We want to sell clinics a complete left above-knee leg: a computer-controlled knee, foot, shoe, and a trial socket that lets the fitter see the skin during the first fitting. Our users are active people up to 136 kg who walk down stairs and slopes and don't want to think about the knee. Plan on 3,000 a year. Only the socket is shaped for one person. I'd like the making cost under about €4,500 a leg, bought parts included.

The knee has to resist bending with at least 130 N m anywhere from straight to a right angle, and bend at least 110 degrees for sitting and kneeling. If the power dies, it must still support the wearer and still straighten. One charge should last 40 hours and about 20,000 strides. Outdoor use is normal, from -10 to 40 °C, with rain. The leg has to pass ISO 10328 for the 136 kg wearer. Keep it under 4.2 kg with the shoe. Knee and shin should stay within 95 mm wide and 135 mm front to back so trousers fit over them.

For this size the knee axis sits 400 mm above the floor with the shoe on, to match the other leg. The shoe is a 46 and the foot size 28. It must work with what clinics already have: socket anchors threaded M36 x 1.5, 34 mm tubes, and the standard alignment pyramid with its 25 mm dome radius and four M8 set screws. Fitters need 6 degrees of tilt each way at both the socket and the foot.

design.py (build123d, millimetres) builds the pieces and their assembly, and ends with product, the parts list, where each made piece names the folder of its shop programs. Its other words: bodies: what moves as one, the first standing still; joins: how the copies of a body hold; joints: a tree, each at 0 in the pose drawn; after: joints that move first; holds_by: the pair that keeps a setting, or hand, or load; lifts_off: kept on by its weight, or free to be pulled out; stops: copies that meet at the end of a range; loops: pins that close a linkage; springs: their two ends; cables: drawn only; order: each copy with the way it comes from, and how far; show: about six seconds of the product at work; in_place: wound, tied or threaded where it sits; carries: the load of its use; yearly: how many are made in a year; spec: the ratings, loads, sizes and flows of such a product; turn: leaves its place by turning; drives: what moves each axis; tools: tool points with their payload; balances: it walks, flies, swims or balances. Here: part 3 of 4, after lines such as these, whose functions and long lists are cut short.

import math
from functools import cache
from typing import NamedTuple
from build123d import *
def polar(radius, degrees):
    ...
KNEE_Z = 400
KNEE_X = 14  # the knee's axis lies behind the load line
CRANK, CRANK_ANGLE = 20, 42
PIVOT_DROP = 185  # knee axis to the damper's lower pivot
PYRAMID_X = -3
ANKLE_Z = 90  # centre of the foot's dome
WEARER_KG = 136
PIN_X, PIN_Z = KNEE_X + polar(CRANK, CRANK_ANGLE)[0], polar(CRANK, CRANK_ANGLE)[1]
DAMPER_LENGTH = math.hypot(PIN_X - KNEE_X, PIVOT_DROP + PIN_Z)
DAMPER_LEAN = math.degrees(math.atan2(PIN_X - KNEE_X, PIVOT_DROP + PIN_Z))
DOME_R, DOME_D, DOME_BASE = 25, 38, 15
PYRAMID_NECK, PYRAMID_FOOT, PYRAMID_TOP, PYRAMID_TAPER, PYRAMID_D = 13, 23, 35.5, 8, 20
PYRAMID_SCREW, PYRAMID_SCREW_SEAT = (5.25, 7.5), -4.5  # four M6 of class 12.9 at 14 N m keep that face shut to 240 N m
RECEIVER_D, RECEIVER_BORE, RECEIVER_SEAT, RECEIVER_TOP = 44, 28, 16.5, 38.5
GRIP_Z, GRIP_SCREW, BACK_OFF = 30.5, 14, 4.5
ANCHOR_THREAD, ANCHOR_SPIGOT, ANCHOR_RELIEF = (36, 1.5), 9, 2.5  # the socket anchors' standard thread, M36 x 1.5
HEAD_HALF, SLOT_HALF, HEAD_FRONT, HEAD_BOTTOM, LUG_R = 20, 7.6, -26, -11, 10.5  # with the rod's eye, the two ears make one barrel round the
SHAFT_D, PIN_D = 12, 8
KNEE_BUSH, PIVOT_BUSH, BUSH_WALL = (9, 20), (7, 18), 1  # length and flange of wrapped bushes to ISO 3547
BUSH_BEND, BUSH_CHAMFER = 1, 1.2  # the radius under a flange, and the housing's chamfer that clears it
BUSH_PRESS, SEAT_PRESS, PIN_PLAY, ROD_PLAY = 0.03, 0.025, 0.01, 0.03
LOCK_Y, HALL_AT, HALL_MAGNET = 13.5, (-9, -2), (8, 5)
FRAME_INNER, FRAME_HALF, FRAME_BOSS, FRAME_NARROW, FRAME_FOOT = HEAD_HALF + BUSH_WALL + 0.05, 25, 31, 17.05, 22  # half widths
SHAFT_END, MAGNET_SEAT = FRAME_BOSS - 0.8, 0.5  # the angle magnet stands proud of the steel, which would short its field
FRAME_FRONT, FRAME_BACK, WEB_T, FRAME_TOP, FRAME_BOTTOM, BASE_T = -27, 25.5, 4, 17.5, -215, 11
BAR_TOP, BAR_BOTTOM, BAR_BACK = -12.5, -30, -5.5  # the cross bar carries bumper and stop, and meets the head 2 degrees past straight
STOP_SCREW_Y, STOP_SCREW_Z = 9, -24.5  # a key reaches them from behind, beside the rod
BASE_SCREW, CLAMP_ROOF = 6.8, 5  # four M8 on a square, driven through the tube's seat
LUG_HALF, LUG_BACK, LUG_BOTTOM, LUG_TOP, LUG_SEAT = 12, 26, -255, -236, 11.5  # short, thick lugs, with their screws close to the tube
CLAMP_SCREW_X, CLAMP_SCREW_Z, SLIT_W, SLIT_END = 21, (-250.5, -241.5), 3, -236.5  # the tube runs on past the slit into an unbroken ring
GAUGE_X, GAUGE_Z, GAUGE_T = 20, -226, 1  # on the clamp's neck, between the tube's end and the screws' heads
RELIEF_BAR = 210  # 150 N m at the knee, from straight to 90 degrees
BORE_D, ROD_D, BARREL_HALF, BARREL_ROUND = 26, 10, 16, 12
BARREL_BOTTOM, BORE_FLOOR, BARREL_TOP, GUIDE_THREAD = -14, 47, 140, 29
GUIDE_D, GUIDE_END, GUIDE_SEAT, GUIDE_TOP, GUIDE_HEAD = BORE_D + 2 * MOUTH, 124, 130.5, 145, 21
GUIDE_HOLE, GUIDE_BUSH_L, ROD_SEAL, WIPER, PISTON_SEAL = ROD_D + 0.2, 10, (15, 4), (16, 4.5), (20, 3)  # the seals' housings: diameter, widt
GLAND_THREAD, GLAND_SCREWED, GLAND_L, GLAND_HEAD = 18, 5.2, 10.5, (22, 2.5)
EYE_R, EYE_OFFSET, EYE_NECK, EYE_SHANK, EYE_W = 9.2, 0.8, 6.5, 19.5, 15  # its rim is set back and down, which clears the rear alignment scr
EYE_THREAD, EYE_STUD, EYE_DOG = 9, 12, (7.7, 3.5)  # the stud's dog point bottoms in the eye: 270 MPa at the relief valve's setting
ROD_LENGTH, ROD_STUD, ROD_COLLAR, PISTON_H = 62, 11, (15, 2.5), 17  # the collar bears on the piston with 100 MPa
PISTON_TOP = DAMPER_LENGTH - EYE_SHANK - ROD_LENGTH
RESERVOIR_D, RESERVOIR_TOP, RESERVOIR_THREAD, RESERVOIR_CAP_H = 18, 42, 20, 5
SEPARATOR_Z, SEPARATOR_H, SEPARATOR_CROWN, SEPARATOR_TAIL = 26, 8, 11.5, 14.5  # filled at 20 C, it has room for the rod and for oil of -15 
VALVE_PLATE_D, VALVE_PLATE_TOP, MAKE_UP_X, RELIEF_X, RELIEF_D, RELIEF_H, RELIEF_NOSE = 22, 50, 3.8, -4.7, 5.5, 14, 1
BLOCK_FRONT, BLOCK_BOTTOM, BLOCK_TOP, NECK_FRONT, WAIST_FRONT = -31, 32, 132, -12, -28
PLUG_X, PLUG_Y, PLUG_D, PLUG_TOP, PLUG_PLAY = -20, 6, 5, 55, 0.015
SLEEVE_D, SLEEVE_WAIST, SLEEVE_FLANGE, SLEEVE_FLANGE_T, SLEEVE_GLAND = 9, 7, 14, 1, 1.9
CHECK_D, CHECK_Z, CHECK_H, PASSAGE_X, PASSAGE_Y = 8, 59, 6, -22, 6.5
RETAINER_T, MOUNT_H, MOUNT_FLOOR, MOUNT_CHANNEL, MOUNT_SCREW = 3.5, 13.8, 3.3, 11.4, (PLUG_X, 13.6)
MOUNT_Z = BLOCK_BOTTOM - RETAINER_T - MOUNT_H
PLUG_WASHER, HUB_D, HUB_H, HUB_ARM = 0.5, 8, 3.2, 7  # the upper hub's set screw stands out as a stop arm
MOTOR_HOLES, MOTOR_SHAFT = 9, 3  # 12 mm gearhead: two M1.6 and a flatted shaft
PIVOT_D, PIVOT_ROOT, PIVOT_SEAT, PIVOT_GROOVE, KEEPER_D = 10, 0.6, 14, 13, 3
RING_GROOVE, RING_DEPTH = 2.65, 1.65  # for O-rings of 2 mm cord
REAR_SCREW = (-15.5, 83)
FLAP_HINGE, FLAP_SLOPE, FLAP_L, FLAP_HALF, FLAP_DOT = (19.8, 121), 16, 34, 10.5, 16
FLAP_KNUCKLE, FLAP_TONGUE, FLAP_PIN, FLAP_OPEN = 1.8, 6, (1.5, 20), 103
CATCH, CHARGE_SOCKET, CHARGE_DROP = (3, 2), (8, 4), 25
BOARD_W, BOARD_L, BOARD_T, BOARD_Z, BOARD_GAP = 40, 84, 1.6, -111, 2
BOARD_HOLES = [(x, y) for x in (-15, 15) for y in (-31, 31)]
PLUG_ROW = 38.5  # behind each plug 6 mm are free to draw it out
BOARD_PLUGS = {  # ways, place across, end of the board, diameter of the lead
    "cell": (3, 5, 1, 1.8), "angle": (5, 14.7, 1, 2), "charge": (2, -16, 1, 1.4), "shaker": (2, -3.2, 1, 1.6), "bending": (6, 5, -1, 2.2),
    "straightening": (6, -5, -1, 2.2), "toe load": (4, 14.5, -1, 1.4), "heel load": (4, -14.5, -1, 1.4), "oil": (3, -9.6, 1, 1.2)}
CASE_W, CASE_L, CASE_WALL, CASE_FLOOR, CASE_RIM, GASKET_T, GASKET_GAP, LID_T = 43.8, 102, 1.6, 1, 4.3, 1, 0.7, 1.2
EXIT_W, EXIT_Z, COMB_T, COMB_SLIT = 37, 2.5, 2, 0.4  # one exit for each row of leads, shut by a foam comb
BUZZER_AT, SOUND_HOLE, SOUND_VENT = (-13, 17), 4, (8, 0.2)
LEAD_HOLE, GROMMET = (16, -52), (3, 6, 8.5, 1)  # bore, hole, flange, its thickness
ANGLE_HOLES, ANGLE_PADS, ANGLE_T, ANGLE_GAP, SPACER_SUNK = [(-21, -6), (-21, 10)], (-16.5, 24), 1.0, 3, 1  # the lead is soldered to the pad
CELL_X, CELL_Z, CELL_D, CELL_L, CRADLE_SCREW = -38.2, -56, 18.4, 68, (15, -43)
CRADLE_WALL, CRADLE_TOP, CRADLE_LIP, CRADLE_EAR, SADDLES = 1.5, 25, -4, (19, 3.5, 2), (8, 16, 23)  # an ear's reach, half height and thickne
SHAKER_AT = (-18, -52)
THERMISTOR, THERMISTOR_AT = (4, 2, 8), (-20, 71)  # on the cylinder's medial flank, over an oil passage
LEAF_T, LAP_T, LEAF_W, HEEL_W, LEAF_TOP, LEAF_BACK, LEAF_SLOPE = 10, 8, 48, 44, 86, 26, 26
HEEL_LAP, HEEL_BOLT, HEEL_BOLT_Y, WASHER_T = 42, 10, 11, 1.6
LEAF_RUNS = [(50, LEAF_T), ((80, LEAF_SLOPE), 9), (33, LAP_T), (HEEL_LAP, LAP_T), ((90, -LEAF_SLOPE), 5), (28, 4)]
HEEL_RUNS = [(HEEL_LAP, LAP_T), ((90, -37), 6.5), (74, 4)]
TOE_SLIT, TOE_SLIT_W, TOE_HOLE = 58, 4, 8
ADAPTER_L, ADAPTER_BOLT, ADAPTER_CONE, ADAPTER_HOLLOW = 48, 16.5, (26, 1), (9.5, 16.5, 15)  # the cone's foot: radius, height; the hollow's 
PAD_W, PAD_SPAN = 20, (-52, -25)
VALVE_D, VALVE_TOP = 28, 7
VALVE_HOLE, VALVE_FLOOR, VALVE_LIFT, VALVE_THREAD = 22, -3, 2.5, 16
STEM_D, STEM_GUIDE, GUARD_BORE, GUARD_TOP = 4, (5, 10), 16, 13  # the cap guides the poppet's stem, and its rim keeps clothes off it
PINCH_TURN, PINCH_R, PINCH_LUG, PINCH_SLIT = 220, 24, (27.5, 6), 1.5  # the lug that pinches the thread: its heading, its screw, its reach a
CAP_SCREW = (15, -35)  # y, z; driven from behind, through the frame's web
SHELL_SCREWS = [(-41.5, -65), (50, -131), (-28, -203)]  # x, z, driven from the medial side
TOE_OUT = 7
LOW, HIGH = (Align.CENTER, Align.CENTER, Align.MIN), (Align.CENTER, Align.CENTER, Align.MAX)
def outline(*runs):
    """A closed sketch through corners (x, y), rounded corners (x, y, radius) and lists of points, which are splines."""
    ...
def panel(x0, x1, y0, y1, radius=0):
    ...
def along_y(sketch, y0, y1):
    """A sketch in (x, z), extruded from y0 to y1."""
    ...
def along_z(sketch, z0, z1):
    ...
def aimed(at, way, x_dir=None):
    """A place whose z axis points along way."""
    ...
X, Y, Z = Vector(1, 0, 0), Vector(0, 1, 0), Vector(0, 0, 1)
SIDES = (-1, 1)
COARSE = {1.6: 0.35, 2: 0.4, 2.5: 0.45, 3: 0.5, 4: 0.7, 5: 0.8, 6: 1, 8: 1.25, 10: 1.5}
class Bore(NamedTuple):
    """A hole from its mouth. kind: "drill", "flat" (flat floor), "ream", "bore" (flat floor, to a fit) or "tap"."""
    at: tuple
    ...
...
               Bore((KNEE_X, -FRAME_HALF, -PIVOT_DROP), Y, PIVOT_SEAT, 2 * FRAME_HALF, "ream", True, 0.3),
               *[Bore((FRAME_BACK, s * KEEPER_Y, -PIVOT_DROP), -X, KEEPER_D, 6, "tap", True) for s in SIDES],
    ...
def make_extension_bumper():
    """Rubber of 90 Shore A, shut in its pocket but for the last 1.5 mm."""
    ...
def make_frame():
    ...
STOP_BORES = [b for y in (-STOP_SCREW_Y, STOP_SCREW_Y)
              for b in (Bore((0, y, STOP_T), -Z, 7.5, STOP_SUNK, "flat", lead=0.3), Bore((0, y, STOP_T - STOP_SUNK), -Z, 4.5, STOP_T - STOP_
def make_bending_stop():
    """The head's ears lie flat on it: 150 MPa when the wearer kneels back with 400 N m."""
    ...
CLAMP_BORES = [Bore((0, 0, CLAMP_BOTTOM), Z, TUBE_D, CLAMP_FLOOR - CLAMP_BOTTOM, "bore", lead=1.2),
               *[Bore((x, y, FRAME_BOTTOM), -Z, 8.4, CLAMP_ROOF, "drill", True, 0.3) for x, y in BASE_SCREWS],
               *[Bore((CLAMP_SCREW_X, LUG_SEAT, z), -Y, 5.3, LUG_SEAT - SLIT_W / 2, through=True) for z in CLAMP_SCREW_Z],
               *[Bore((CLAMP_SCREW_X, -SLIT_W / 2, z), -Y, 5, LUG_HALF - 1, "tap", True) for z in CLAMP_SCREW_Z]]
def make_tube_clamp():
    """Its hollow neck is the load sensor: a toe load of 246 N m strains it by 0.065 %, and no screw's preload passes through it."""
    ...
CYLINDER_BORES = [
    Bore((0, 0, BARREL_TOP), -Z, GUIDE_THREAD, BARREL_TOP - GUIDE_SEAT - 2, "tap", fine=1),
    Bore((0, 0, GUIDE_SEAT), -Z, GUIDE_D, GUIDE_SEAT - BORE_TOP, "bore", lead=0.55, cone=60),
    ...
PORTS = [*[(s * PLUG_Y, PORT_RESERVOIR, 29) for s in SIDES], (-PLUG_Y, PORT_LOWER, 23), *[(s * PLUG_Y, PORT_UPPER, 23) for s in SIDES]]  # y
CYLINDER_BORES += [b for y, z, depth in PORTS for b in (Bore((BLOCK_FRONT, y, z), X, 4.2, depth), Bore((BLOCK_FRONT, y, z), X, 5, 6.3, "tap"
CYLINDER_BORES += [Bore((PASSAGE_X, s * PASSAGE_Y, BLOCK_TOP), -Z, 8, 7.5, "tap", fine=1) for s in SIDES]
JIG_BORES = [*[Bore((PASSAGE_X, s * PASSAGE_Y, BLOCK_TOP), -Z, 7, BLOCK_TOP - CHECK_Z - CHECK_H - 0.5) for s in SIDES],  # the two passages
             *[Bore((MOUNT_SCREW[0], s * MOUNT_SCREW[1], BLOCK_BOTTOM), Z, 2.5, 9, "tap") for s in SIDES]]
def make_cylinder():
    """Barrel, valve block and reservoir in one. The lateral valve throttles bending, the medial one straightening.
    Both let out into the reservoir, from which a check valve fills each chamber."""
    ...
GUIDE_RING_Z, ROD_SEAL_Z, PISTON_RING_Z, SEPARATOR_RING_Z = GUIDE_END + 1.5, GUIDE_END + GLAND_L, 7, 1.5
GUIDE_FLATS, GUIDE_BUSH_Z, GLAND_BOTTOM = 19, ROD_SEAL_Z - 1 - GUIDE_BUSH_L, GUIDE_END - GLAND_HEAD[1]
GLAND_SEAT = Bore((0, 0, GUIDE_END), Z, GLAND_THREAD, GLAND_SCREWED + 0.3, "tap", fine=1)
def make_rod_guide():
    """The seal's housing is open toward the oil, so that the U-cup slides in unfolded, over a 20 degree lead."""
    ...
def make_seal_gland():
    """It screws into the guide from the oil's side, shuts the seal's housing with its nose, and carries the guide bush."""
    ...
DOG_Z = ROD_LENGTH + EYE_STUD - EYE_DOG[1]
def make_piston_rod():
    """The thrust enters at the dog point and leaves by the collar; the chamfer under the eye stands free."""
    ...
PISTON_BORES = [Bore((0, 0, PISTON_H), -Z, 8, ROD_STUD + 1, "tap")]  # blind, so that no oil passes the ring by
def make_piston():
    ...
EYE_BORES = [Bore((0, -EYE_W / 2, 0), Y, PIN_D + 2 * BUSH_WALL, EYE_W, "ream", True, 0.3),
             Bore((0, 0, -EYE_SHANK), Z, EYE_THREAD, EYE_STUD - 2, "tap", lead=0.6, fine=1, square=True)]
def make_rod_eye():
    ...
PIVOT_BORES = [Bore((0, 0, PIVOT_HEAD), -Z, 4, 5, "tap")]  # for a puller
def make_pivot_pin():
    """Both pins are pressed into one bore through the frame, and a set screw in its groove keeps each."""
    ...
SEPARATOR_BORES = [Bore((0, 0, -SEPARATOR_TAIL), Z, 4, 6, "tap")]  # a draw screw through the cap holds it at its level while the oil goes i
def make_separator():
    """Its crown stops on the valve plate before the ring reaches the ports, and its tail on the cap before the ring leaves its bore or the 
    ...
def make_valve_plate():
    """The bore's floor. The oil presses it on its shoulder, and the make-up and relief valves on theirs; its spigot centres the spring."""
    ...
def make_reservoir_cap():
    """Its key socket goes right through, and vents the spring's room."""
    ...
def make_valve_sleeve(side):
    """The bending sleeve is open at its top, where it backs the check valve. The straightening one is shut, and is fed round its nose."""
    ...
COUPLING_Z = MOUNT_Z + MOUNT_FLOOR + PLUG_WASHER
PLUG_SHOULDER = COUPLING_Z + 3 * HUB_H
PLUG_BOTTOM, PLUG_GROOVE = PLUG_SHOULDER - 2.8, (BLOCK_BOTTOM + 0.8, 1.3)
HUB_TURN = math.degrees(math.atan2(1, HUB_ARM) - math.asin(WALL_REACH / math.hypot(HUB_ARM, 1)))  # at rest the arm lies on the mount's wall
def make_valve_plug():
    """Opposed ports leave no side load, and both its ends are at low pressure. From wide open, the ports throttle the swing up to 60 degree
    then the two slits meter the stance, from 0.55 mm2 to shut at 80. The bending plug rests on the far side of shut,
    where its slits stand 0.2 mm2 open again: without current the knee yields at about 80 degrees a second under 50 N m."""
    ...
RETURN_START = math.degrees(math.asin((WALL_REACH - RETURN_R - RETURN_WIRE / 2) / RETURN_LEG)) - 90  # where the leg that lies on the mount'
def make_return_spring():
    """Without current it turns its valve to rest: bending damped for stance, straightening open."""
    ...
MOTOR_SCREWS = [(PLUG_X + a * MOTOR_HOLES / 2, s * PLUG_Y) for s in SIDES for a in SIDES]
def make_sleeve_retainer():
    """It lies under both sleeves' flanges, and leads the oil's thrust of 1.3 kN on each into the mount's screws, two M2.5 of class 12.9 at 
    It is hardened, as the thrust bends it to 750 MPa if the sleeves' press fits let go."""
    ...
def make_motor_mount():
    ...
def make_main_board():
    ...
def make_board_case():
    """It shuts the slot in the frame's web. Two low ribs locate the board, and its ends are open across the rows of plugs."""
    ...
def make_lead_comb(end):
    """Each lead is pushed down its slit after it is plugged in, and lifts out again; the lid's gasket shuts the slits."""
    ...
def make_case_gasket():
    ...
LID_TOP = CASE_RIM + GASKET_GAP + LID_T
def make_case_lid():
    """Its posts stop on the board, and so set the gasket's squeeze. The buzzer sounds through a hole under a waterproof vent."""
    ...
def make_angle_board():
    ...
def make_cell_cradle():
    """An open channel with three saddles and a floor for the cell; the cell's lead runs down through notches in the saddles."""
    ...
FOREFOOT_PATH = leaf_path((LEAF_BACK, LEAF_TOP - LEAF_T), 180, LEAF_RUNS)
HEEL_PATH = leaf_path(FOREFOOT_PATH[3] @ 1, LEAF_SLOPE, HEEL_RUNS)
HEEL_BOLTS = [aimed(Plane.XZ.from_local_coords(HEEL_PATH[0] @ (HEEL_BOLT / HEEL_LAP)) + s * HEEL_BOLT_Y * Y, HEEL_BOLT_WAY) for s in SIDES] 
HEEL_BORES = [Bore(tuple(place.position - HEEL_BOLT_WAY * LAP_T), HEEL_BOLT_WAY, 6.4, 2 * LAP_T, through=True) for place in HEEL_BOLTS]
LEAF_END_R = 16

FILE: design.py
@cache
def leaf_blank(which):
    """It thins toward its free end, so that it bends evenly."""
    path, runs, thick, width = (FOREFOOT_PATH, LEAF_RUNS, LEAF_T, LEAF_W) if which == "forefoot" else (HEEL_PATH, HEEL_RUNS, LAP_T, HEEL_W)
    other = []
    for edge, (run, thin) in zip(path, runs):
        a, b, c = (edge @ t + (edge % t).cross(Z) * (thick + (thin - thick) * t) for t in (0, 0.5, 1))
        other.append(Edge.make_three_point_arc(a, b, c) if isinstance(run, tuple) else Edge.make_line(a, c))
        thick = thin
    side = Face(Wire([*path, Edge.make_line(path[-1] @ 1, other[-1] @ 1), *other, Edge.make_line(other[0] @ 0, path[0] @ 0)]))
    tip = (path[-1] @ 0.98).X
    root = tip - math.copysign(300, tip)
    with BuildPart(mode=Mode.PRIVATE) as leaf:
        add(along_y(side, -width, width))
        add(along_z(outline((root, -width / 2), (tip, -width / 2, LEAF_END_R), (tip, width / 2, LEAF_END_R), (root, width / 2)), 0, 100), mode=Mode.INTERSECT)
    return leaf.part


def make_forefoot_leaf():
    tip = (FOREFOOT_PATH[-1] @ 1).X
    with BuildPart() as leaf:
        add(leaf_blank("forefoot"))
        add(along_z(panel(tip, tip + TOE_SLIT, -TOE_SLIT_W / 2, TOE_SLIT_W / 2), 0, LEAF_TOP), mode=Mode.SUBTRACT)
        drill([Bore((tip + TOE_SLIT, 0, 0), Z, TOE_HOLE, LEAF_TOP), *HEEL_BORES, *[Bore((s * ADAPTER_BOLT, 0, LEAF_TOP), -Z, 8.4, LEAF_T, through=True) for s in SIDES]])
    return leaf.part


def make_heel_leaf():
    with BuildPart() as leaf:
        add(leaf_blank("heel"))
        drill(HEEL_BORES)
    return leaf.part


def make_heel_pad():
    with BuildPart() as pad:
        add(along_y(panel(*PAD_SPAN, (HEEL_PATH[-1] @ 0).Y - 3, LEAF_TOP - LEAF_T + 1), -PAD_W / 2, PAD_W / 2))
        add([leaf_blank("forefoot"), leaf_blank("heel")], mode=Mode.SUBTRACT)
    return pad.part


ADAPTER_BOTTOM = LEAF_TOP - ANKLE_Z
ADAPTER_BORES = [Bore((s * ADAPTER_BOLT, 0, ADAPTER_BOTTOM), Z, 8, 10.5, "tap", lead=0.3) for s in SIDES]


def adapter_blank(top=DOME_BASE):
    return along_z(panel(-ADAPTER_L / 2, ADAPTER_L / 2, -HEAD_HALF, HEAD_HALF, 14), ADAPTER_BOTTOM, top)


def adapter_hollow():
    x, y, roof = ADAPTER_HOLLOW
    return along_z(panel(-x, x, -y, y, 7.5), ADAPTER_BOTTOM, roof)


def adapter_turned():
    radius, height = ADAPTER_CONE
    return domed_pyramid(DOME_BASE) + turned([(0, ADAPTER_BOTTOM), (radius, ADAPTER_BOTTOM), (radius, height), (DOME_D / 2, DOME_BASE), (0, DOME_BASE)])


def make_foot_adapter():
    """Base, dome and pyramid are one piece, so that the toe load crosses no fit."""
    blank = adapter_turned()
    with BuildPart() as adapter:
        add(blank)
        add(adapter_blank(PYRAMID_TOP), mode=Mode.INTERSECT)
        add(adapter_hollow(), mode=Mode.SUBTRACT)
        drill(ADAPTER_BORES)
    return adapter.part


# ---------------------------------------------------------------- standard parts
SCREW_HEADS = {"ISO4762": {1.6: (3, 1.6, 1.5), 2: (3.8, 2, 1.5), 2.5: (4.5, 2.5, 2), 4: (7, 4, 3), 5: (8.5, 5, 4), 6: (10, 6, 5), 8: (13, 8, 6)},  # across, high, key
               "ISO7380": {3: (5.7, 1.65, 2), 6: (10.5, 3.3, 4)}, "ISO7045": {2: (4, 1.6, 1.5)}, "TAPPING": {2.9: (5.5, 2.4, 2)}}


def make_screw(standard, d, length):
    with BuildPart() as screw:
        stepped(-length, (d, 0, min(0.12 * d, 0.6), 0))
        if standard == "ISO4026":
            hex_socket(d / 2, 0, 0.39 * length)
        else:
            across, high, key = SCREW_HEADS[standard][d]
            stepped(0, (across, high, 0, high * (0.1 if standard == "ISO4762" else 0.55)))
            hex_socket(key, high, 0.55 * high)
    return screw.part


def make_sleeve(bore, outer, length, edge=0.0):
    """A washer, spacer, dowel, magnet, bearing or fitted coil spring, standing on z = 0."""
    with BuildPart() as sleeve:
        stepped(0, (outer, length, edge, edge))
        if bore:
            Hole(bore / 2)
    return sleeve.part


def make_o_ring(bore, cord):
    with BuildPart() as o_ring:
        Torus((bore + cord) / 2, cord / 2)
    return o_ring.part


def make_grommet():
    bore, hole, flange, thick = GROMMET
    with BuildPart() as grommet:
        stepped(-thick, (flange, 0, 0.4, 0), (hole + 0.2, WEB_T, 0, 0), (flange, WEB_T + thick, 0, 0.4))
        Hole(bore / 2)
    return grommet.part


def make_lock_nut():
    with BuildPart() as nut:
        with BuildSketch():
            RegularPolygon(5, 6, major_radius=False)
        extrude(amount=5.2)
        stepped(5.2, (9.4, 7, 0, 0.7))
        Hole(3)
    return nut.part


def make_bush(shaft, length, flange=0):
    """A bronze bush with a PTFE lining, as pressed in; its flange stands on z = 0."""
    with BuildPart() as bush:
        stepped(0, (shaft + 2 * BUSH_WALL + BUSH_PRESS, length, 0, 0.4))
        if flange:
            Cylinder(flange / 2, BUSH_WALL, align=LOW)
            fillet(bush.edges().filter_by_position(Axis.Z, BUSH_WALL - 0.1, BUSH_WALL + 0.1).sort_by(SortBy.LENGTH)[0], BUSH_BEND)
        drill([Bore((0, 0, 0), Z, shaft + BUSH_PRESS, length, through=True, lead=0.4)])
    return bush.part


def make_rod_seal():
    """A U-cup, whose lips look down into the oil."""
    inner, outer, high = ROD_D / 2, ROD_SEAL[0] / 2, ROD_SEAL[1] - 0.4
    with BuildPart() as seal:
        add(turned([(inner - 0.3, 0), (inner + 0.6, 0), ((inner + outer) / 2, high / 2), (outer - 0.6, 0), (outer + 0.25, 0), (outer - 0.1, high), (inner + 0.1, high)]))
    return seal.part


def make_rod_wiper():
    inner, outer, high = ROD_D / 2, WIPER[0] / 2 + 0.1, WIPER[1]
    with BuildPart() as wiper:
        add(turned([(inner + 0.6, 0), (outer, 0), (outer, high - 1.5), (inner + 1.5, high - 1.5), (inner + 0.3, high), (inner - 0.3, high), (inner + 0.6, high - 2)]))
    return wiper.part


def make_piston_seal():
    with BuildPart() as seal:
        stepped(0.2, (BORE_D + 0.7, PISTON_SEAL[1] - 0.2, 1, 1))
        Hole(PISTON_SEAL[0] / 2 - 0.05)
    return seal.part


def make_sealing_plug(d, length, head, key):
    """A screw plug whose head seats on the block; the ring under its head is left out"""
    with BuildPart() as plug:
        stepped(-length, (d, 0, 0.5, 0), (head, 2.5, 0, 0.4))
        hex_socket(key, 2.5, 3)
    return plug.part


def make_check_valve():
    """It is expanded in its bore, and passes toward +z; it is drawn shut, with its ball on the seat."""
    with BuildPart() as valve:
        add(turned([(1.5, 0), (CHECK_D / 2 - 0.3, 0), (CHECK_D / 2 + 0.04, 0.3), (CHECK_D / 2 + 0.04, CHECK_H), (2.8, CHECK_H), (2.8, 1.8), (1.5, 0.8)]))
        with Locations((0, 0, CHECK_H)):
            Box(CHECK_D - 1, 1, 0.8, align=HIGH)
        with Locations((0, 0, 2)):
            Sphere(2)
    return valve.part


def make_relief_valve():
    """It is expanded in its bore, and opens toward -z; it is drawn shut."""
    with BuildPart() as valve:
        stepped(0, (RELIEF_D - 0.3, RELIEF_NOSE, 0.2, 0), (RELIEF_D + 0.05, CHECK_H, 0.1, 0), (RELIEF_D - 0.7, RELIEF_H, 0, 0.3))
        drill([Bore((0, 0, 0), Z, 3, 7), Bore((0, 0, RELIEF_H), -Z, 2, 4)])
    return valve.part


HUB_BORES, TONGUE = [Bore((HUB_D / 2, 0, HUB_H / 2), -X, 2, HUB_D / 2 - 0.5, "tap", True)], (2, 1.2)


def make_coupling_hub():
    with BuildPart() as hub:
        Cylinder(HUB_D / 2, HUB_H + TONGUE[1], align=LOW)
        with Locations(*[(0, s * (HUB_D + TONGUE[0]) / 2, HUB_H) for s in SIDES]):
            Box(HUB_D, HUB_D, HUB_H, align=LOW, mode=Mode.SUBTRACT)
        Hole(MOTOR_SHAFT / 2)
        drill(HUB_BORES)
    return hub.part


def make_coupling_disc():
    """Its crossed slots let the plug and the motor's shaft run 0.3 mm out of line."""
    with BuildPart() as slider:
        Cylinder(HUB_D / 2, HUB_H, align=LOW)
        with Locations(Rot(0, 0, 90), Pos(0, 0, HUB_H)):
            Box(HUB_D + 1, TONGUE[0], 2 * TONGUE[1] + 0.1, mode=Mode.SUBTRACT)
    return slider.part


MOTOR_BORES = [Bore((s * MOTOR_HOLES / 2, 0, 0), -Z, 1.6, 2.2, "tap") for s in SIDES]
MOTOR_L = 33  # with its encoder, under a sealed cap


def make_motor():
    with BuildPart() as motor:
        Box(12, 10, 9, align=HIGH)
        stepped(-MOTOR_L, (9.9, -9, 0.5, 0))
        Cylinder(2, 0.7, align=LOW)
        drill([Bore((0, 0, 0.7), -Z, 3.05, 6.7, "flat"), *MOTOR_BORES])
    return motor.part


def make_motor_shaft():
    with BuildPart() as shaft:
        stepped(-5.95, (MOTOR_SHAFT - 0.02, 6.5, 0, 0.2))
        add(along_z(panel(1, 2, -2, 2), 2, 6.5), mode=Mode.SUBTRACT)
    return shaft.part


def make_cell_plug():
    """A Pico-Lock header with its latched plug, whose lead leaves toward +y."""
    with BuildPart() as plug:
        add(along_z(panel(-4.1, 4.1, -3.2, 2.9), 0, 2))
        add(along_z(panel(-3.6, 3.6, 2.9, 4.6), 0.1, 2))
    return plug.part


def make_small_plug():
    """A two-way JST SUR header with its plug, which fits no other header on the board."""
    with BuildPart() as plug:
        add(along_z(panel(-1.9, 1.9, -1.1, 1.6), 0, 1.75))
        add(along_z(panel(-1.4, 1.4, 1.6, 4.6), 0.3, 1.75))
    return plug.part


def make_plug(ways):
    """A JST SH side-entry header with its keyed plug, whose lead leaves toward +y."""
    with BuildPart() as plug:
        add(along_z(panel(-ways / 2 - 1, ways / 2 + 1, -1.7, 2.6), 0, 2.9))
        add(along_z(panel(-ways / 2 - 0.5, ways / 2 + 0.5, 2.6, 4.6), 0.3, 2.8))
    return plug.part


# ---------------------------------------------------------------- places
KNEE = Pos(0, 0, KNEE_Z)
DOME = KNEE * Pos(PYRAMID_X, 0, 0)
SOCKET = DOME * Pos(0, 0, RECEIVER_TOP)
ANCHOR = SOCKET * Rot(0, 0, PINCH_TURN)
VALVE = SOCKET * VALVE_PLACE

DAMPER = KNEE * Pos(KNEE_X, 0, -PIVOT_DROP) * Rot(0, DAMPER_LEAN, 0)
MOUNT = DAMPER * Pos(0, 0, MOUNT_Z)
VALVES = [DAMPER * Pos(PLUG_X, s * PLUG_Y, 0) * Rot(0, 0, 90 + 90 * s) for s in SIDES]
FLAP = DAMPER * FLAP_PLACE
MAIN_BOARD = KNEE * aimed((FRAME_FRONT - BOARD_GAP, 0, BOARD_Z), -X, -Y)
SIDE_BOARD = KNEE * aimed((KNEE_X, -FRAME_BOSS - ANGLE_GAP - ANGLE_T, 0), Y, X)
STOP = KNEE * aimed((BAR_BACK, 0, STOP_SCREW_Z), X, Z)
FOOT = Rot(0, 0, TOE_OUT)
ANKLE = FOOT * Pos(0, 0, ANKLE_Z)
FLIP = Rot(180, 0, 0)
LOWER_HUBS = [valve * Pos(0, 0, COUPLING_Z) * Rot(0, 0, HUB_TURN + 90) for valve in VALVES]
UPPER_HUBS = [valve * Pos(0, 0, PLUG_SHOULDER) * Rot(0, 0, HUB_TURN) * FLIP for valve in VALVES]
RETURNS = [valve * Pos(0, 0, COUPLING_Z - PLUG_WASHER) * Rot(0, 0, RETURN_START) for valve in VALVES]
PLUGS = {name: MAIN_BOARD * Pos(x, end * PLUG_ROW, BOARD_T) * Rot(0, 0, 90 - 90 * end) for name, (_, x, end, _) in BOARD_PLUGS.items()}
COMBS = {end: MAIN_BOARD * aimed((0, end * (CASE_L - COMB_T) / 2 + COMB_T / 2, 0), -Y, X) for end in SIDES}
THERMISTOR_Y = BARREL_HALF + THERMISTOR[1] / 2
SPRINGS = {  # wire, outer diameter, active coils, free length, seat, fitted length
    "extension": (1.6, 22, 7, 71, BORE_FLOOR, PISTON_TOP - PISTON_H - BORE_FLOOR),  # 1.1 N/mm
    "reservoir": (1.4, 17, 6, 50, BARREL_BOTTOM + RESERVOIR_CAP_H, SEPARATOR_Z - BARREL_BOTTOM - RESERVOIR_CAP_H),
    "poppet": (0.4, 8, 3, 8.2, POPPET_Z + POPPET_T, STEM_GUIDE[0] - POPPET_Z - POPPET_T)}


def make_spring(which):
    wire, outer, *_, fitted = SPRINGS[which]
    return make_sleeve(outer - 2 * wire, outer, fitted)


if __name__ == "__main__":
    pyramid_screw, grip_screw = make_screw("ISO4762", 6, 20), make_screw("ISO4026", 8, GRIP_SCREW)
    base_screw, clamp_screw = make_screw("ISO4762", 8, 16), make_screw("ISO4762", 5, 20)
    knee_bush, pivot_bush, pivot_pin, keeper = make_bush(SHAFT_D, *KNEE_BUSH), make_bush(PIVOT_D, *PIVOT_BUSH), make_pivot_pin(), make_screw("ISO4026", KEEPER_D, 5)
    gauge = Box(GAUGE_T, 10, 7, align=(Align.MIN, Align.CENTER, Align.CENTER))
    valve_plug, check_valve, return_spring = make_valve_plug(), make_check_valve(), make_return_spring()
    motor, motor_shaft, motor_screw, mount_screw = make_motor(), make_motor_shaft(), make_screw("ISO4762", 1.6, 3), make_screw("ISO4762", 2.5, 25)
    hub, slider, hub_screw, coupling_screw = make_coupling_hub(), make_coupling_disc(), make_screw("ISO4026", 2, HUB_ARM - 1), make_screw("ISO4026", 2, 3)
    port_plug, passage_plug = make_sealing_plug(5, 4.5, 8, 2.5), make_sealing_plug(8, 6, 12, 4)
    sleeve_ring, stem_ring = make_o_ring(SLEEVE_D, 1), make_o_ring(3.2, 1)
    short_screw, board_screw, angle_screw = make_screw("ISO7380", 3, 6), make_screw("ISO7380", 3, 12), make_screw("ISO7045", 2, 10)
    angle_spacer, catch = make_sleeve(2.2, 4, ANGLE_GAP + SPACER_SUNK), make_sleeve(0, *CATCH, 0.2)
    stop_screw, plug_washer = make_screw("ISO4762", 4, 14), make_sleeve(3.2, HUB_D, PLUG_WASHER)
    shell_screw = make_screw("TAPPING", 2.9, 13)
    ankle_bolt, heel_bolt, heel_nut = make_screw("ISO4762", 8, 20), make_screw("ISO7380", 6, 30), make_lock_nut()
    ankle_washer, heel_washer = make_sleeve(8.4, 16, WASHER_T), make_sleeve(6.4, 12, WASHER_T)
    plug = {ways: make_plug(ways) for ways in range(2, 7)}
    assembly = Compound(children=[
        SOCKET * make_socket(),  # Socket-1
        SOCKET * make_wrap(),  # Wrap-1
        ANCHOR * make_connector(),  # Connector-1
        VALVE * make_valve_seat(),  # Air valve seat-1
        VALVE * Pos(0, 0, VALVE_FLOOR) * make_sleeve(6, 14, 1),  # Air valve seal-1
        VALVE * Pos(0, 0, POPPET_Z) * make_poppet(),  # Poppet-1
        VALVE * Pos(0, 0, SPRINGS["poppet"][4]) * make_spring("poppet"),  # Poppet spring-1
        VALVE * make_valve_cap(),  # Air valve cap-1
        DOME * make_socket_receiver(),  # Socket receiver-1
        ANCHOR * aimed((PINCH_R, PINCH_SEAT, PINCH_Z), Y) * make_screw("ISO4762", 4, 14),  # Pinch screw-1
        *[place * grip * Pos(0, 0, GRIP_SCREW) * grip_screw for place in (DOME, ANKLE) for grip in GRIPS],  # Alignment screw
        DOME * make_pyramid(),  # Pyramid-1
        *[DOME * Pos(x, y, PYRAMID_SCREW_SEAT) * FLIP * pyramid_screw for x, y in PYRAMID_SCREWS],  # Pyramid screw
        KNEE * make_knee_head(),  # Knee head-1
        KNEE * aimed((KNEE_X, 0, 0), -Y, Z) * make_knee_shaft(),  # Knee shaft-1
        KNEE * Pos(KNEE_X, LOCK_Y, SHAFT_D / 2 - 0.8 + 8) * make_screw("ISO4026", 5, 8),  # Shaft screw-1
        KNEE * aimed((PIN_X, 0, PIN_Z), -Y, X) * make_damper_pin(),  # Damper pin-1
        KNEE * aimed((PIN_X + PIN_D / 2 - 0.8 + 6, LOCK_Y, PIN_Z), X) * make_screw("ISO4026", 4, 6),  # Pin screw-1
        KNEE * aimed((KNEE_X, MAGNET_SEAT - SHAFT_END, 0), -Y) * make_sleeve(0, 6, 2, 0.1),  # Angle magnet-1
        KNEE * aimed((HALL_AT[0], -HEAD_HALF, HALL_AT[1]), Y) * make_sleeve(0, *HALL_MAGNET, 0.2),  # Switch magnet-1
        KNEE * make_frame(),  # Frame-1
        *[KNEE * aimed((KNEE_X, s * (FRAME_INNER - BUSH_WALL), 0), s * Y) * knee_bush for s in SIDES],  # Knee bush
        KNEE * make_extension_bumper(),  # Extension bumper-1
        KNEE * aimed((FRAME_FRONT, *LEAD_HOLE), X) * make_grommet(),  # Grommet-1
        STOP * make_bending_stop(),  # Bending stop-1
        *[STOP * Pos(b.at) * stop_screw for b in STOP_BORES if b.through],  # Stop screw
        *[KNEE * Rot(0, 0, a) * Pos(GAUGE_X, 0, GAUGE_Z) * gauge for a in (180, 0)],  # Strain gauge
        KNEE * make_tube_clamp(),  # Tube clamp-1
        *[KNEE * Pos(x, y, FRAME_BOTTOM - CLAMP_ROOF) * FLIP * base_screw for x, y in BASE_SCREWS],  # Base screw
        *[KNEE * aimed((CLAMP_SCREW_X, LUG_SEAT, z), Y) * clamp_screw for z in CLAMP_SCREW_Z],  # Clamp screw
        *[KNEE * aimed((KNEE_X, 0, -PIVOT_DROP), s * Y) * pivot_pin for s in SIDES],  # Pivot pin
        *[KNEE * aimed((KNEE_X + PIVOT_GROOVE / 2 + 5, s * KEEPER_Y, -PIVOT_DROP), X) * keeper for s in SIDES],  # Pivot screw
        DAMPER * make_cylinder(),  # Cylinder-1
        *[DAMPER * aimed((0, s * (BARREL_HALF + BUSH_WALL), 0), -s * Y) * pivot_bush for s in SIDES],  # Pivot bush
        DAMPER * make_rod_guide(),  # Rod guide-1
        DAMPER * Pos(0, 0, GUIDE_RING_Z + RING_GROOVE / 2) * make_o_ring(23, 2),  # Guide ring-1
        DAMPER * Pos(0, 0, PISTON_TOP - PISTON_H + PISTON_RING_Z) * make_piston_seal(),  # Piston ring-1
        DAMPER * make_seal_gland(),  # Seal gland-1
        DAMPER * Pos(0, 0, GUIDE_BUSH_Z) * make_bush(ROD_D, GUIDE_BUSH_L),  # Guide bush-1
        DAMPER * Pos(0, 0, ROD_SEAL_Z + 0.4) * make_rod_seal(),  # Rod seal-1
        DAMPER * Pos(0, 0, GUIDE_TOP - WIPER[1]) * make_rod_wiper(),  # Rod wiper-1
        DAMPER * Pos(0, 0, PISTON_TOP) * make_piston_rod(),  # Piston rod-1
        DAMPER * Pos(0, 0, PISTON_TOP - PISTON_H) * make_piston(),  # Piston-1
        DAMPER * Pos(0, 0, DAMPER_LENGTH) * make_rod_eye(),  # Rod eye-1
        DAMPER * aimed((0, -EYE_W / 2, DAMPER_LENGTH), Y) * make_bush(PIN_D, EYE_W),  # Eye bush-1
        DAMPER * Pos(0, 0, BORE_FLOOR) * make_spring("extension"),  # Extension spring-1
        DAMPER * Pos(0, 0, SEPARATOR_Z) * make_separator(),  # Separator-1
        DAMPER * Pos(0, 0, SEPARATOR_Z + SEPARATOR_RING_Z + RING_GROOVE / 2) * make_o_ring(14, 2),  # Separator ring-1
        DAMPER * Pos(0, 0, SPRINGS["reservoir"][4]) * make_spring("reservoir"),  # Reservoir spring-1
        DAMPER * Pos(0, 0, BARREL_BOTTOM) * make_reservoir_cap(),  # Reservoir cap-1
        DAMPER * Pos(PLUG_X, -PLUG_Y, CHECK_Z) * check_valve,  # Check valve-1
        DAMPER * Pos(MAKE_UP_X, 0, VALVE_PLATE_TOP - CHECK_H) * check_valve,  # Check valve-2
        DAMPER * Pos(RELIEF_X, 0, VALVE_PLATE_TOP - CHECK_H) * make_relief_valve(),  # Relief valve-1
        DAMPER * make_valve_plate(),  # Valve plate-1
        DAMPER * Pos(PLUG_X, -PLUG_Y, 0) * make_valve_sleeve(-1),  # Bending sleeve-1
        DAMPER * Pos(PLUG_X, PLUG_Y, 0) * make_valve_sleeve(1),  # Straightening sleeve-1
        *[valve * Pos(0, 0, BLOCK_BOTTOM + SLEEVE_GLAND - 0.7) * sleeve_ring for valve in VALVES],  # Sleeve ring
        *[valve * valve_plug for valve in VALVES],  # Valve plug
        *[valve * Pos(0, 0, PLUG_GROOVE[0] + PLUG_GROOVE[1] / 2) * stem_ring for valve in VALVES],  # Stem ring
        *[place * hub for place in LOWER_HUBS + UPPER_HUBS],  # Coupling hub
        *[valve * Pos(0, 0, COUPLING_Z + HUB_H) * Rot(0, 0, HUB_TURN) * slider for valve in VALVES],  # Coupling disc
        *[place * aimed((HUB_D / 2, 0, HUB_H / 2), X) * coupling_screw for place in LOWER_HUBS],  # Coupling screw
        *[place * aimed((HUB_ARM, 0, HUB_H / 2), X) * hub_screw for place in UPPER_HUBS],  # Hub screw
        *[place * return_spring for place in RETURNS],  # Return spring
        *[MOUNT * Pos(PLUG_X, s * PLUG_Y, MOUNT_FLOOR) * plug_washer for s in SIDES],  # Plug washer
        *[DAMPER * aimed((BLOCK_FRONT, y, z), -X) * port_plug for y, z, _ in PORTS],  # Port plug
        *[DAMPER * Pos(PASSAGE_X, s * PASSAGE_Y, BLOCK_TOP) * passage_plug for s in SIDES],  # Passage plug
        MOUNT * Pos(0, 0, MOUNT_H) * make_sleeve_retainer(),  # Sleeve retainer-1
        MOUNT * make_motor_mount(),  # Motor mount-1
        *[MOUNT * Pos(PLUG_X, s * PLUG_Y, 0) * motor for s in SIDES],  # Valve motor
        *[place * Pos(0, 0, -MOUNT_FLOOR - PLUG_WASHER) * motor_shaft for place in LOWER_HUBS],  # Valve motor shaft
        *[MOUNT * Pos(x, y, MOUNT_FLOOR - 1.8) * motor_screw for x, y in MOTOR_SCREWS],  # Motor screw
        *[MOUNT * Pos(MOUNT_SCREW[0], s * MOUNT_SCREW[1], 0) * FLIP * mount_screw for s in SIDES],  # Mount screw
        DAMPER * make_rear_cover(),  # Rear cover-1
        *[DAMPER * aimed((REAR_SCREW[0], s * (BARREL_HALF + 2), REAR_SCREW[1]), s * Y) * short_screw for s in SIDES],  # Cover screw
        FLAP * Pos(CHARGE_DROP, 0, -FLAP_KNUCKLE - CHARGE_SOCKET[1]) * make_sleeve(0, *CHARGE_SOCKET, 0.3),  # Charging socket-1
        FLAP * make_charging_flap(),  # Charging flap-1
        FLAP * aimed((0, -FLAP_PIN[1] / 2, 0), Y) * make_sleeve(0, *FLAP_PIN, 0.15),  # Flap pin-1
        *[FLAP * Pos(FLAP_DOT, 0, z - FLAP_KNUCKLE) * catch for z in (-CATCH[1], 0)],  # Flap magnet
        DAMPER * make_type_plate(),  # Type plate-1
        DAMPER * Pos(THERMISTOR_AT[0], THERMISTOR_Y, THERMISTOR_AT[1]) * Box(*THERMISTOR),  # Oil thermistor-1
        MAIN_BOARD * make_main_board(),  # Main board-1
        MAIN_BOARD * make_board_case(),  # Board case-1
        MAIN_BOARD * Pos(0, 0, CASE_RIM + GASKET_GAP - GASKET_T) * make_case_gasket(),  # Case gasket-1
        COMBS[1] * make_lead_comb(1),  # Upper comb-1
        COMBS[-1] * make_lead_comb(-1),  # Lower comb-1
        MAIN_BOARD * make_case_lid(),  # Case lid-1
        MAIN_BOARD * Pos(*BUZZER_AT, LID_TOP) * make_sleeve(0, *SOUND_VENT),  # Sound vent-1
        *[MAIN_BOARD * Pos(x, y, LID_TOP) * board_screw for x, y in BOARD_HOLES],  # Board screw
        SIDE_BOARD * make_angle_board(),  # Angle board-1
        *[SIDE_BOARD * Pos(x, y, ANGLE_T) * angle_spacer for x, y in ANGLE_HOLES],  # Angle spacer
        *[SIDE_BOARD * Pos(x, y, 0) * FLIP * angle_screw for x, y in ANGLE_HOLES],  # Angle screw
        PLUGS["cell"] * make_cell_plug(),  # Cell connector-1
        PLUGS["angle"] * plug[5],  # Angle connector-1
        PLUGS["charge"] * plug[2],  # Charge connector-1
        PLUGS["shaker"] * make_small_plug(),  # Vibration connector-1
        PLUGS["oil"] * plug[3],  # Thermistor connector-1
        *[PLUGS[n] * plug[6] for n in ("bending", "straightening")],  # Drive connector
        *[PLUGS[n] * plug[4] for n in ("toe load", "heel load")],  # Gauge connector
        KNEE * Pos(CELL_X, 0, CELL_Z) * make_sleeve(0, CELL_D, CELL_L, 0.5),  # Cell-1
        KNEE * Pos(CELL_X, 0, CELL_Z) * make_cell_cradle(),  # Cell cradle-1
        *[KNEE * aimed((FRAME_FRONT - CRADLE_EAR[2], s * CRADLE_SCREW[0], CRADLE_SCREW[1]), -X) * short_screw for s in SIDES],  # Cover screw
        KNEE * aimed((FRAME_FRONT, *SHAKER_AT), -X) * make_sleeve(0, 10, 3, 0.3),  # Vibration motor-1
        KNEE * make_shell(-1),  # Lateral shell-1
        KNEE * make_shell(1),  # Medial shell-1
        *[KNEE * aimed((x, 3, z), Y) * shell_screw for x, z in SHELL_SCREWS],  # Shell screw
        KNEE * make_knee_cap(),  # Knee cap-1
        *[KNEE * aimed((FRAME_FRONT + WEB_T, s * CAP_SCREW[0], CAP_SCREW[1]), X) * shell_screw for s in SIDES],  # Shell screw
        ANKLE * make_tube_adapter(),  # Tube adapter-1
        ANKLE * Pos(0, 0, RECEIVER_TOP - 3.5) * Rot(0, 0, -48) * make_tag(),  # Tag-1
        ANKLE * make_foot_adapter(),  # Foot adapter-1
        FOOT * make_forefoot_leaf(),  # Forefoot leaf-1
        FOOT * make_heel_leaf(),  # Heel leaf-1
        FOOT * make_heel_pad(),  # Heel pad-1
        *[FOOT * Pos(s * ADAPTER_BOLT, 0, LEAF_TOP - LEAF_T - WASHER_T) * FLIP * ankle_bolt for s in SIDES],  # Ankle bolt
        *[FOOT * Pos(s * ADAPTER_BOLT, 0, LEAF_TOP - LEAF_T - WASHER_T) * ankle_washer for s in SIDES],  # Ankle washer
        *[FOOT * place * Pos(0, 0, -LAP_T - WASHER_T) * FLIP * heel_bolt for place in HEEL_BOLTS],  # Heel bolt
        *[FOOT * place * Pos(0, 0, z) * heel_washer for z in (-LAP_T - WASHER_T, LAP_T) for place in HEEL_BOLTS],  # Heel washer
        *[FOOT * place * Pos(0, 0, LAP_T + WASHER_T) * heel_nut for place in HEEL_BOLTS],  # Heel nut
        FOOT * make_foot_shell(),  # Foot shell-1
        FOOT * make_sock(),  # Sock-1
        FOOT * make_sneaker_sole(),  # Sneaker sole-1
        FOOT * make_sneaker_upper(),  # Sneaker upper-1
        FOOT * make_tongue(),  # Tongue-1
        FOOT * make_lace(),  # Lace-1
        FOOT * make_heel_tab(),  # Heel tab-1
    ])


# ---------------------------------------------------------------- product
def at(place, x=0.0, y=0.0, z=0.0):
    return [round(v, 4) for v in (place * Pos(x, y, z)).position]


def way(place, x=0.0, y=0.0, z=0.0):
    return [round(v, 6) for v in (place * Pos(x, y, z)).position - place.position]


def copies(name, first, last_one=None):
    return [f"{name}-{k}" for k in (range(first, last_one + 1) if last_one else range(1, first + 1))]


def made(material, finish, threads=(), **more):
    return {"material": material, "finish": finish, **({"threads": list(threads)} if threads else {}), **more}


def bought(name, material, finish, grams, **more):
    return {"bought": name, "material": material, "finish": finish, "grams": grams, **more}


def put(names, direction=None, travel=40):
    return {"put": [names] if isinstance(names, str) else names, **({"from": list(direction), "travel": travel} if direction else {})}


def from_both_sides(name, travel=30, first=1):
    return [put(f"{name}-{first + k}", s * Y, travel) for k, s in enumerate(SIDES)]


def lead(d, colour, *points):
    return {"d": d, "finish": f"{colour} plastic", "through": list(points)}


def on_shin(x, y, z, *heading):
    return ["shin", at(KNEE, x, y, z), list(heading)]


def on_damper(x, y, z, *heading):
    return ["cylinder", at(DAMPER, x, y, z), way(DAMPER, *heading)]


def into(name, aside=0.0):
    """Through the case's comb to the plug."""
    return [["shin", at(PLUGS[name], aside, y, z), way(PLUGS[name], y=-1)] for y, z in ((CASE_L / 2 - COMB_T / 2 - PLUG_ROW, EXIT_Z - BOARD_T), (4.6, 1.5))]


def through_grommet(aside):
    return [on_shin(FRAME_FRONT + x, LEAD_HOLE[0] + aside, LEAD_HOLE[1], -1, 0, 0) for x in (WEB_T + GROMMET[3], -GROMMET[3])]


def bent(angle):
    """The knee at that angle, and the separator where the oil that the rod displaces puts it."""
    back, up = polar(CRANK, CRANK_ANGLE - angle)
    return {"knee": angle, "reservoir": round((DAMPER_LENGTH - math.hypot(back, PIVOT_DROP + up)) * (ROD_D / RESERVOIR_D) ** 2, 2)}


TEMPERED = "stainless steel 420"  # bar as sold, quenched and tempered to 600 MPa yield
ALLOY, TITANIUM, DARK, SNEAKER = "aluminium 7075-T6", "titanium grade 5", "#1e2227", "sneaker, size 46"
SPRING_FOOT = "low-profile carbon spring foot with its titanium pyramid, size 28, tested to ISO 10328 for a wearer of 136 kg"
# 4 ohm winding: at 3.6 V it gives 300 rpm, and stalls at 0.9 A and 0.07 N m. Swing to stance takes 40 ms, and the way from rest to open 100 ms against the spring.
MOTOR = "sealed coreless gear motor 10 x 20, 3.7 V, spur gears 50:1, with magnetic encoder"
UP, DOWN, FRONT, BACK, OUT = way(DAMPER, z=1), way(DAMPER, z=-1), way(DAMPER, x=-1), way(DAMPER, x=1), way(VALVE, z=1)
OFF_COVER = way(FLAP, z=1)
GRIP_PLACES = [place * grip for place in (DOME, ANKLE) for grip in GRIPS]
WEIGHT = round(WEARER_KG * 9.81)
LOOSENED = BACK_OFF / COARSE[8] * 360
SEPARATOR_RANGE = [SEPARATOR_Z + SEPARATOR_CROWN - RESERVOIR_TOP, SEPARATOR_Z - SEPARATOR_TAIL - BARREL_BOTTOM - RESERVOIR_CAP_H]

MADE = {
    "Socket": made("PETG", "clear"),
    "Connector": made(ALLOY, "#77736c anodised aluminium", tapped(CONNECTOR_BORES)),
    "Air valve seat": made("aluminium 6061-T6", "aluminium", tapped(SEAT_BORES)),
    "Air valve cap": made("acetal (POM)", "#8f9088 plastic", [male(VALVE_THREAD, 1, VALVE_CAP_END, VALVE_TOP - 1.6)]),
    "Poppet": made("acetal (POM)", "#8f9088 plastic"),
    "Poppet spring": made("stainless steel 304", "stainless steel"),
    "Socket receiver": made(TITANIUM, "titanium", [male(*ANCHOR_THREAD, RECEIVER_TOP + ANCHOR_RELIEF, RECEIVER_TOP + ANCHOR_SPIGOT), *tapped(GRIP_BORES)]),
    "Pyramid": made(TEMPERED, "stainless steel", tapped(PYRAMID_BORES)),
    "Tube adapter": made(TITANIUM, "titanium", tapped(GRIP_BORES)),
    "Knee head": made(ALLOY, "#77736c anodised aluminium", tapped(HEAD_BORES)),
    "Knee shaft": made("stainless steel 420", "stainless steel"),
    "Damper pin": made("stainless steel 420", "stainless steel"),
    "Frame": made(ALLOY, "black anodised aluminium", tapped(FRAME_BORES)),
    "Bending stop": made(ALLOY, "black anodised aluminium"),
    "Extension bumper": made("rubber NBR", "black rubber"),
    "Tube clamp": made(ALLOY, "black anodised aluminium", tapped(CLAMP_BORES)),
    "Pivot pin": made("stainless steel 420", "stainless steel", tapped(PIVOT_BORES)),
    "Cylinder": made(ALLOY, "#857a52 anodised aluminium", tapped(CYLINDER_BORES + JIG_BORES)),
    "Valve plate": made(ALLOY, "aluminium"),
    "Rod guide": made(ALLOY, "#6b6862 anodised aluminium", [male(GUIDE_THREAD, 1, BARREL_TOP - 6.5, BARREL_TOP - 1.6), *tapped([GLAND_SEAT])]),
    "Seal gland": made(ALLOY, "aluminium", [male(GLAND_THREAD, 1, GUIDE_END + 1.6, GUIDE_END + GLAND_SCREWED)]),
    "Piston rod": made("alloy steel 42CrMo4", "chrome", [male(8, 1.25, -ROD_STUD, -2), male(EYE_THREAD, 1, ROD_LENGTH + 1.6, DOG_Z)]),
    "Piston": made("phosphor bronze", "bronze", tapped(PISTON_BORES)),
    "Rod eye": made(TEMPERED, "stainless steel", tapped(EYE_BORES)),
    "Extension spring": made("spring steel", "steel"),
    "Reservoir spring": made("spring steel", "steel"),
    "Separator": made("brass C360", "brass", tapped(SEPARATOR_BORES)),
    "Reservoir cap": made(ALLOY, "aluminium", [male(RESERVOIR_THREAD, 1, 0, RESERVOIR_CAP_H)]),
    "Valve plug": made("stainless steel 420", "stainless steel"),
    "Bending sleeve": made("stainless steel 420", "stainless steel"),
    "Straightening sleeve": made("stainless steel 420", "stainless steel"),
    "Return spring": made("stainless spring steel 301", "stainless steel"),
    "Sleeve retainer": made("stainless steel 420", "stainless steel"),
    "Motor mount": made(ALLOY, "aluminium"),
    "Main board": made("FR4", "green plastic"),
    "Angle board": made("FR4", "green plastic"),

    "Cell cradle": made("PBT-GF30", "grey plastic"),
    "Board case": made("PBT-GF30", "grey plastic"),
    "Case gasket": made("foam", "black rubber"),
    "Upper comb": made("foam", "black rubber"),
    "Lower comb": made("foam", "black rubber"),
    "Case lid": made("PBT-GF30", "grey plastic"),
    "Rear cover": made("PBT-GF30", "#3a3b38 plastic"),
    "Charging flap": made("PBT-GF30", "#3a3b38 plastic"),
    "Type plate": made("PBT-GF30", f"{DARK} plastic"),
    "Lateral shell": made("PC-ABS", f"{DARK} plastic"),
    "Medial shell": made("PC-ABS", f"{DARK} plastic"),
    "Knee cap": made("PC-ABS", f"{DARK} plastic"),
    "Heel pad": made("rubber NR", "black rubber"),
}
STANDARD = {"Pinch screw": "ISO4762 M4x14", "Alignment screw": "ISO4026 M8x14", "Shaft screw": "ISO4026 M5x8", "Pivot screw": "ISO4026 M3x5",
            "Pin screw": "ISO4026 M4x6", "Switch magnet": "MAGNET 8x5", "Stop screw": "ISO4762 M4x14", "Base screw": "ISO4762 M8x16", "Clamp screw": "ISO4762 M5x20",
            "Hub screw": "ISO4026 M2x6", "Coupling screw": "ISO4026 M2x3", "Motor screw": "ISO4762 M1.6x3", "Flap pin": "ISO2338 1.5x20", "Flap magnet": "MAGNET 3x2",
            "Mount screw": "ISO4762 M2.5x25", "Cover screw": "ISO7380 M3x6", "Board screw": "ISO7380 M3x12", "Angle screw": "ISO7045 M2x10",
            "Shell screw": "TAPPING 2.9x13", "Ankle bolt": "ISO4762 M8x20", "Ankle washer": "ISO7089 M8",
            "Heel bolt": "ISO7380 M6x30", "Heel washer": "ISO7089 M6", "Heel nut": "ISO7040 M6", "Pyramid screw": "ISO4762 M6x20"}
O_RINGS = {"Guide ring": "23x2", "Separator ring": "14x2", "Sleeve ring": "9x1", "Stem ring": "3.2x1"}
BUSHES = {"Knee bush": ("12 x 14 x 9, flanged", 4), "Pivot bush": ("10 x 12 x 7, flanged", 3), "Eye bush": ("8 x 10 x 15", 3), "Guide bush": ("10 x 12 x 10", 2.5)}
CONNECTORS = {"Charge connector": 2, "Thermistor connector": 3, "Gauge connector": 4, "Angle connector": 5, "Drive connector": 6}
ON_MAIN_BOARD = ["Cell connector-1", "Angle connector-1", "Thermistor connector-1", "Charge connector-1", "Vibration connector-1",
                 *copies("Drive connector", 2), *copies("Gauge connector", 2)]
LEAD_D = {name: d for name, (*_, d) in BOARD_PLUGS.items()}
TURNING = ["Valve plug", "Stem ring", "Hub screw", "Coupling disc", "Coupling hub", "Coupling screw", "Valve motor shaft"]
SHOE = ["Sneaker sole-1", "Sneaker upper-1", "Tongue-1", "Heel tab-1", "Lace-1"]

product = {
    "name": "Above-knee prosthetic leg with a microprocessor knee",
    "yearly": 3000,  # knee, adapters and valve are series goods; only the socket is formed for one wearer
    "pieces": {
        **{name: {"folder": name.lower().replace(" ", "_"), **piece} for name, piece in MADE.items()},
        **{name: {"bought": size} for name, size in STANDARD.items()},
        **{name: {"bought": f"ORING {size}", "material": "rubber NBR"} for name, size in O_RINGS.items()},
        **{name: bought(f"JST SH {ways}-way header with keyed plug, 1 A", "PA6", "white plastic", 0.3) for name, ways in CONNECTORS.items()},
        "Wrap": bought("glass-fibre casting tape, 75 mm", "fabric", "#d8dccf plastic", 140),  # its resin cures it rigid
        "Air valve seal": bought("silicone sealing washer 6 x 14 x 1", "silicone", "white rubber", 0.2),
        **{name: bought(f"PTFE-lined bronze bush {size}", "bronze", "bronze", grams) for name, (size, grams) in BUSHES.items()},
        "Oil thermistor": bought("surface NTC thermistor 10 kilohm, potted, 8 x 4 x 2, to 125 C, with lead", "PBT-GF30", "black plastic", 0.3),
        "Angle magnet": bought("neodymium magnet 6 x 2, magnetised across its diameter", "steel", "steel", 0.4),
        "Plug washer": bought("PTFE-lined steel thrust washer 3.2 x 8 x 0.5", "steel", "steel", 0.2),
        "Cell connector": bought("Molex Pico-Lock 3-way header with latched plug, 3.5 A", "PA6", "black plastic", 0.3),
        "Vibration connector": bought("JST SUR 2-way header with keyed plug, 0.5 A", "PA6", "white plastic", 0.1),
        "Piston ring": bought("double-acting piston seal 26 x 20 x 3, polyurethane on an NBR energiser, 250 bar", "rubber NBR", "black rubber", 0.6),
        "Rod seal": bought("U-cup rod seal 10 x 15 x 3.6, fabric-backed NBR, 250 bar", "rubber NBR", "black rubber", 0.4),
        "Rod wiper": bought("cased rod wiper 10 x 16 x 3 / 4.5, NBR", "rubber NBR", "black rubber", 0.8),
        "Port plug": bought("screw plug M5 with captive NBR sealing ring, 350 bar", "stainless steel", "stainless steel", 1.4, threads=[male(5, 0.8, -4.5, 0)]),
        "Passage plug": bought("screw plug M8 x 1 with captive NBR sealing ring, 400 bar", "stainless steel", "stainless steel", 4, threads=[male(8, 1, -6, 0)]),
        "Coupling hub": bought("Oldham coupling hub 8 mm, bore 3", "stainless steel", "stainless steel", 1.1, threads=tapped(HUB_BORES)),
        "Coupling disc": bought("Oldham coupling disc 8 mm, 0.1 N m", "acetal (POM)", "black plastic", 0.2),
        "Relief valve": bought(f"expanding insert relief valve 5.5 mm, opens at {RELIEF_BAR} bar", "stainless steel", "stainless steel", 1.7),
        "Strain gauge": bought("encapsulated foil strain gauge, full bridge, 1 kilohm", "PET", "#b5762a plastic", 0.1),
        "Check valve": bought("expanding insert ball check valve 8 mm, 280 bar", "stainless steel", "stainless steel", 1.6),
        "Valve motor": bought(MOTOR, "steel", "steel", 13, threads=tapped(MOTOR_BORES)),
        "Valve motor shaft": bought(MOTOR, "steel", "steel", 0.8),
        "Charging socket": bought("sealed flush magnetic charging socket 8 x 4, keyed, 5 V 1 A", "PA6", "black plastic", 1),
        "Cell": bought("lithium-ion cell 18650, 3.6 V 3.3 Ah, with protection circuit, thermistor and lead", "steel", "blue plastic", 49),
        "Vibration motor": bought("coin vibration motor 10 x 3, 3 V 0.2 W", "steel", "steel", 1),
        "Grommet": bought("rubber grommet, bore 3, for a 6 mm hole in a 4 mm wall", "rubber NBR", "black rubber", 0.2),
        "Sound vent": bought("self-adhesive waterproof acoustic vent 8 mm, ePTFE on fabric", "fabric", "black fabric", 0.01),
        "Angle spacer": bought("nylon spacer 2.2 x 4 x 4", "PA6", "white plastic", 0.03),
        "Tag": bought("label tag with band", "PP", "#d9c21c plastic", 0.4),
        "Foot adapter": bought(SPRING_FOOT, "titanium Ti-6Al-4V", "titanium", 120, threads=tapped(ADAPTER_BORES)),
        "Forefoot leaf": bought(SPRING_FOOT, "carbon fibre laminate", "black plastic", 130),
        "Heel leaf": bought(SPRING_FOOT, "carbon fibre laminate", "black plastic", 76),
        "Foot shell": bought("polyurethane foot shell, left, size 28", "foam", "#d2a784 plastic", 190),
        "Sock": bought("knitted foot sock", "fabric", "#c9c6c0 fabric", 15),
        "Sneaker sole": bought(SNEAKER, "foam", "#e8e6e0 plastic", 190),
        "Sneaker upper": bought(SNEAKER, "fabric", "#162040 fabric", 95),
        "Tongue": bought(SNEAKER, "fabric", "#162040 fabric", 5),
        "Lace": bought(SNEAKER, "fabric", "#111936 fabric", 6),
        "Heel tab": bought(SNEAKER, "fabric", "#b3201c fabric", 0.3),
    },
    "bodies": {
        "foot": ["Foot adapter-1", "Forefoot leaf-1", "Heel leaf-1", "Heel pad-1", *copies("Ankle bolt", 2), *copies("Ankle washer", 2),
                 *copies("Heel bolt", 2), *copies("Heel washer", 4), *copies("Heel nut", 2), "Foot shell-1", "Sock-1", *SHOE],
        "shin": ["Frame-1", "Tube adapter-1", "Tag-1", "Tube clamp-1", *copies("Clamp screw", 2), *copies("Base screw", 4), *copies("Strain gauge", 2),
                 *copies("Knee bush", 2), "Extension bumper-1", "Bending stop-1", *copies("Stop screw", 2), *copies("Pivot pin", 2), *copies("Pivot screw", 2),
                 "Main board-1", *ON_MAIN_BOARD, "Board case-1", "Upper comb-1", "Lower comb-1", "Case gasket-1", "Case lid-1", *copies("Board screw", 4), "Angle board-1",
                 *copies("Angle spacer", 2), *copies("Angle screw", 2), "Cell-1", "Cell cradle-1", *copies("Cover screw", 3, 4),
                 "Vibration motor-1", "Grommet-1", "Sound vent-1", "Lateral shell-1", "Medial shell-1", *copies("Shell screw", 5), "Knee cap-1"],
        "knee head": ["Knee head-1", "Pyramid-1", *copies("Pyramid screw", 4), "Knee shaft-1", "Shaft screw-1", "Damper pin-1", "Pin screw-1",
                      "Angle magnet-1", "Switch magnet-1"],
        "socket": ["Socket receiver-1", "Socket-1", "Wrap-1", "Connector-1", "Pinch screw-1", "Air valve seat-1", "Air valve seal-1", "Air valve cap-1",
                   "Poppet spring-1"],
        "poppet": ["Poppet-1"],
        "cylinder": ["Cylinder-1", *copies("Pivot bush", 2), "Rod guide-1", "Guide ring-1", "Seal gland-1", "Guide bush-1", "Rod seal-1", "Rod wiper-1", "Extension spring-1",
                     "Reservoir spring-1", "Reservoir cap-1", "Valve plate-1", "Relief valve-1", *copies("Check valve", 2), *copies("Port plug", 5), *copies("Passage plug", 2),
                     "Bending sleeve-1", "Straightening sleeve-1", *copies("Sleeve ring", 2), *copies("Return spring", 2), "Motor mount-1", *copies("Valve motor", 2),
                     *copies("Plug washer", 2), *copies("Motor screw", 4), *copies("Mount screw", 2), "Rear cover-1", *copies("Cover screw", 2), "Charging socket-1",
                     "Flap pin-1", "Flap magnet-1", "Type plate-1", "Sleeve retainer-1", "Oil thermistor-1"],
        "flap": ["Charging flap-1", "Flap magnet-2"],
        "rod": ["Piston rod-1", "Piston-1", "Piston ring-1", "Rod eye-1", "Eye bush-1"],
        "separator": ["Separator-1", "Separator ring-1"],
        **{f"{name} plug": [f"Coupling hub-{k + 2}", *[f"{piece}-{k}" for piece in TURNING]] for k, name in ((1, "bending"), (2, "straightening"))},
        **{f"alignment screw {k}": [f"Alignment screw-{k}"] for k in range(1, 9)},
    },
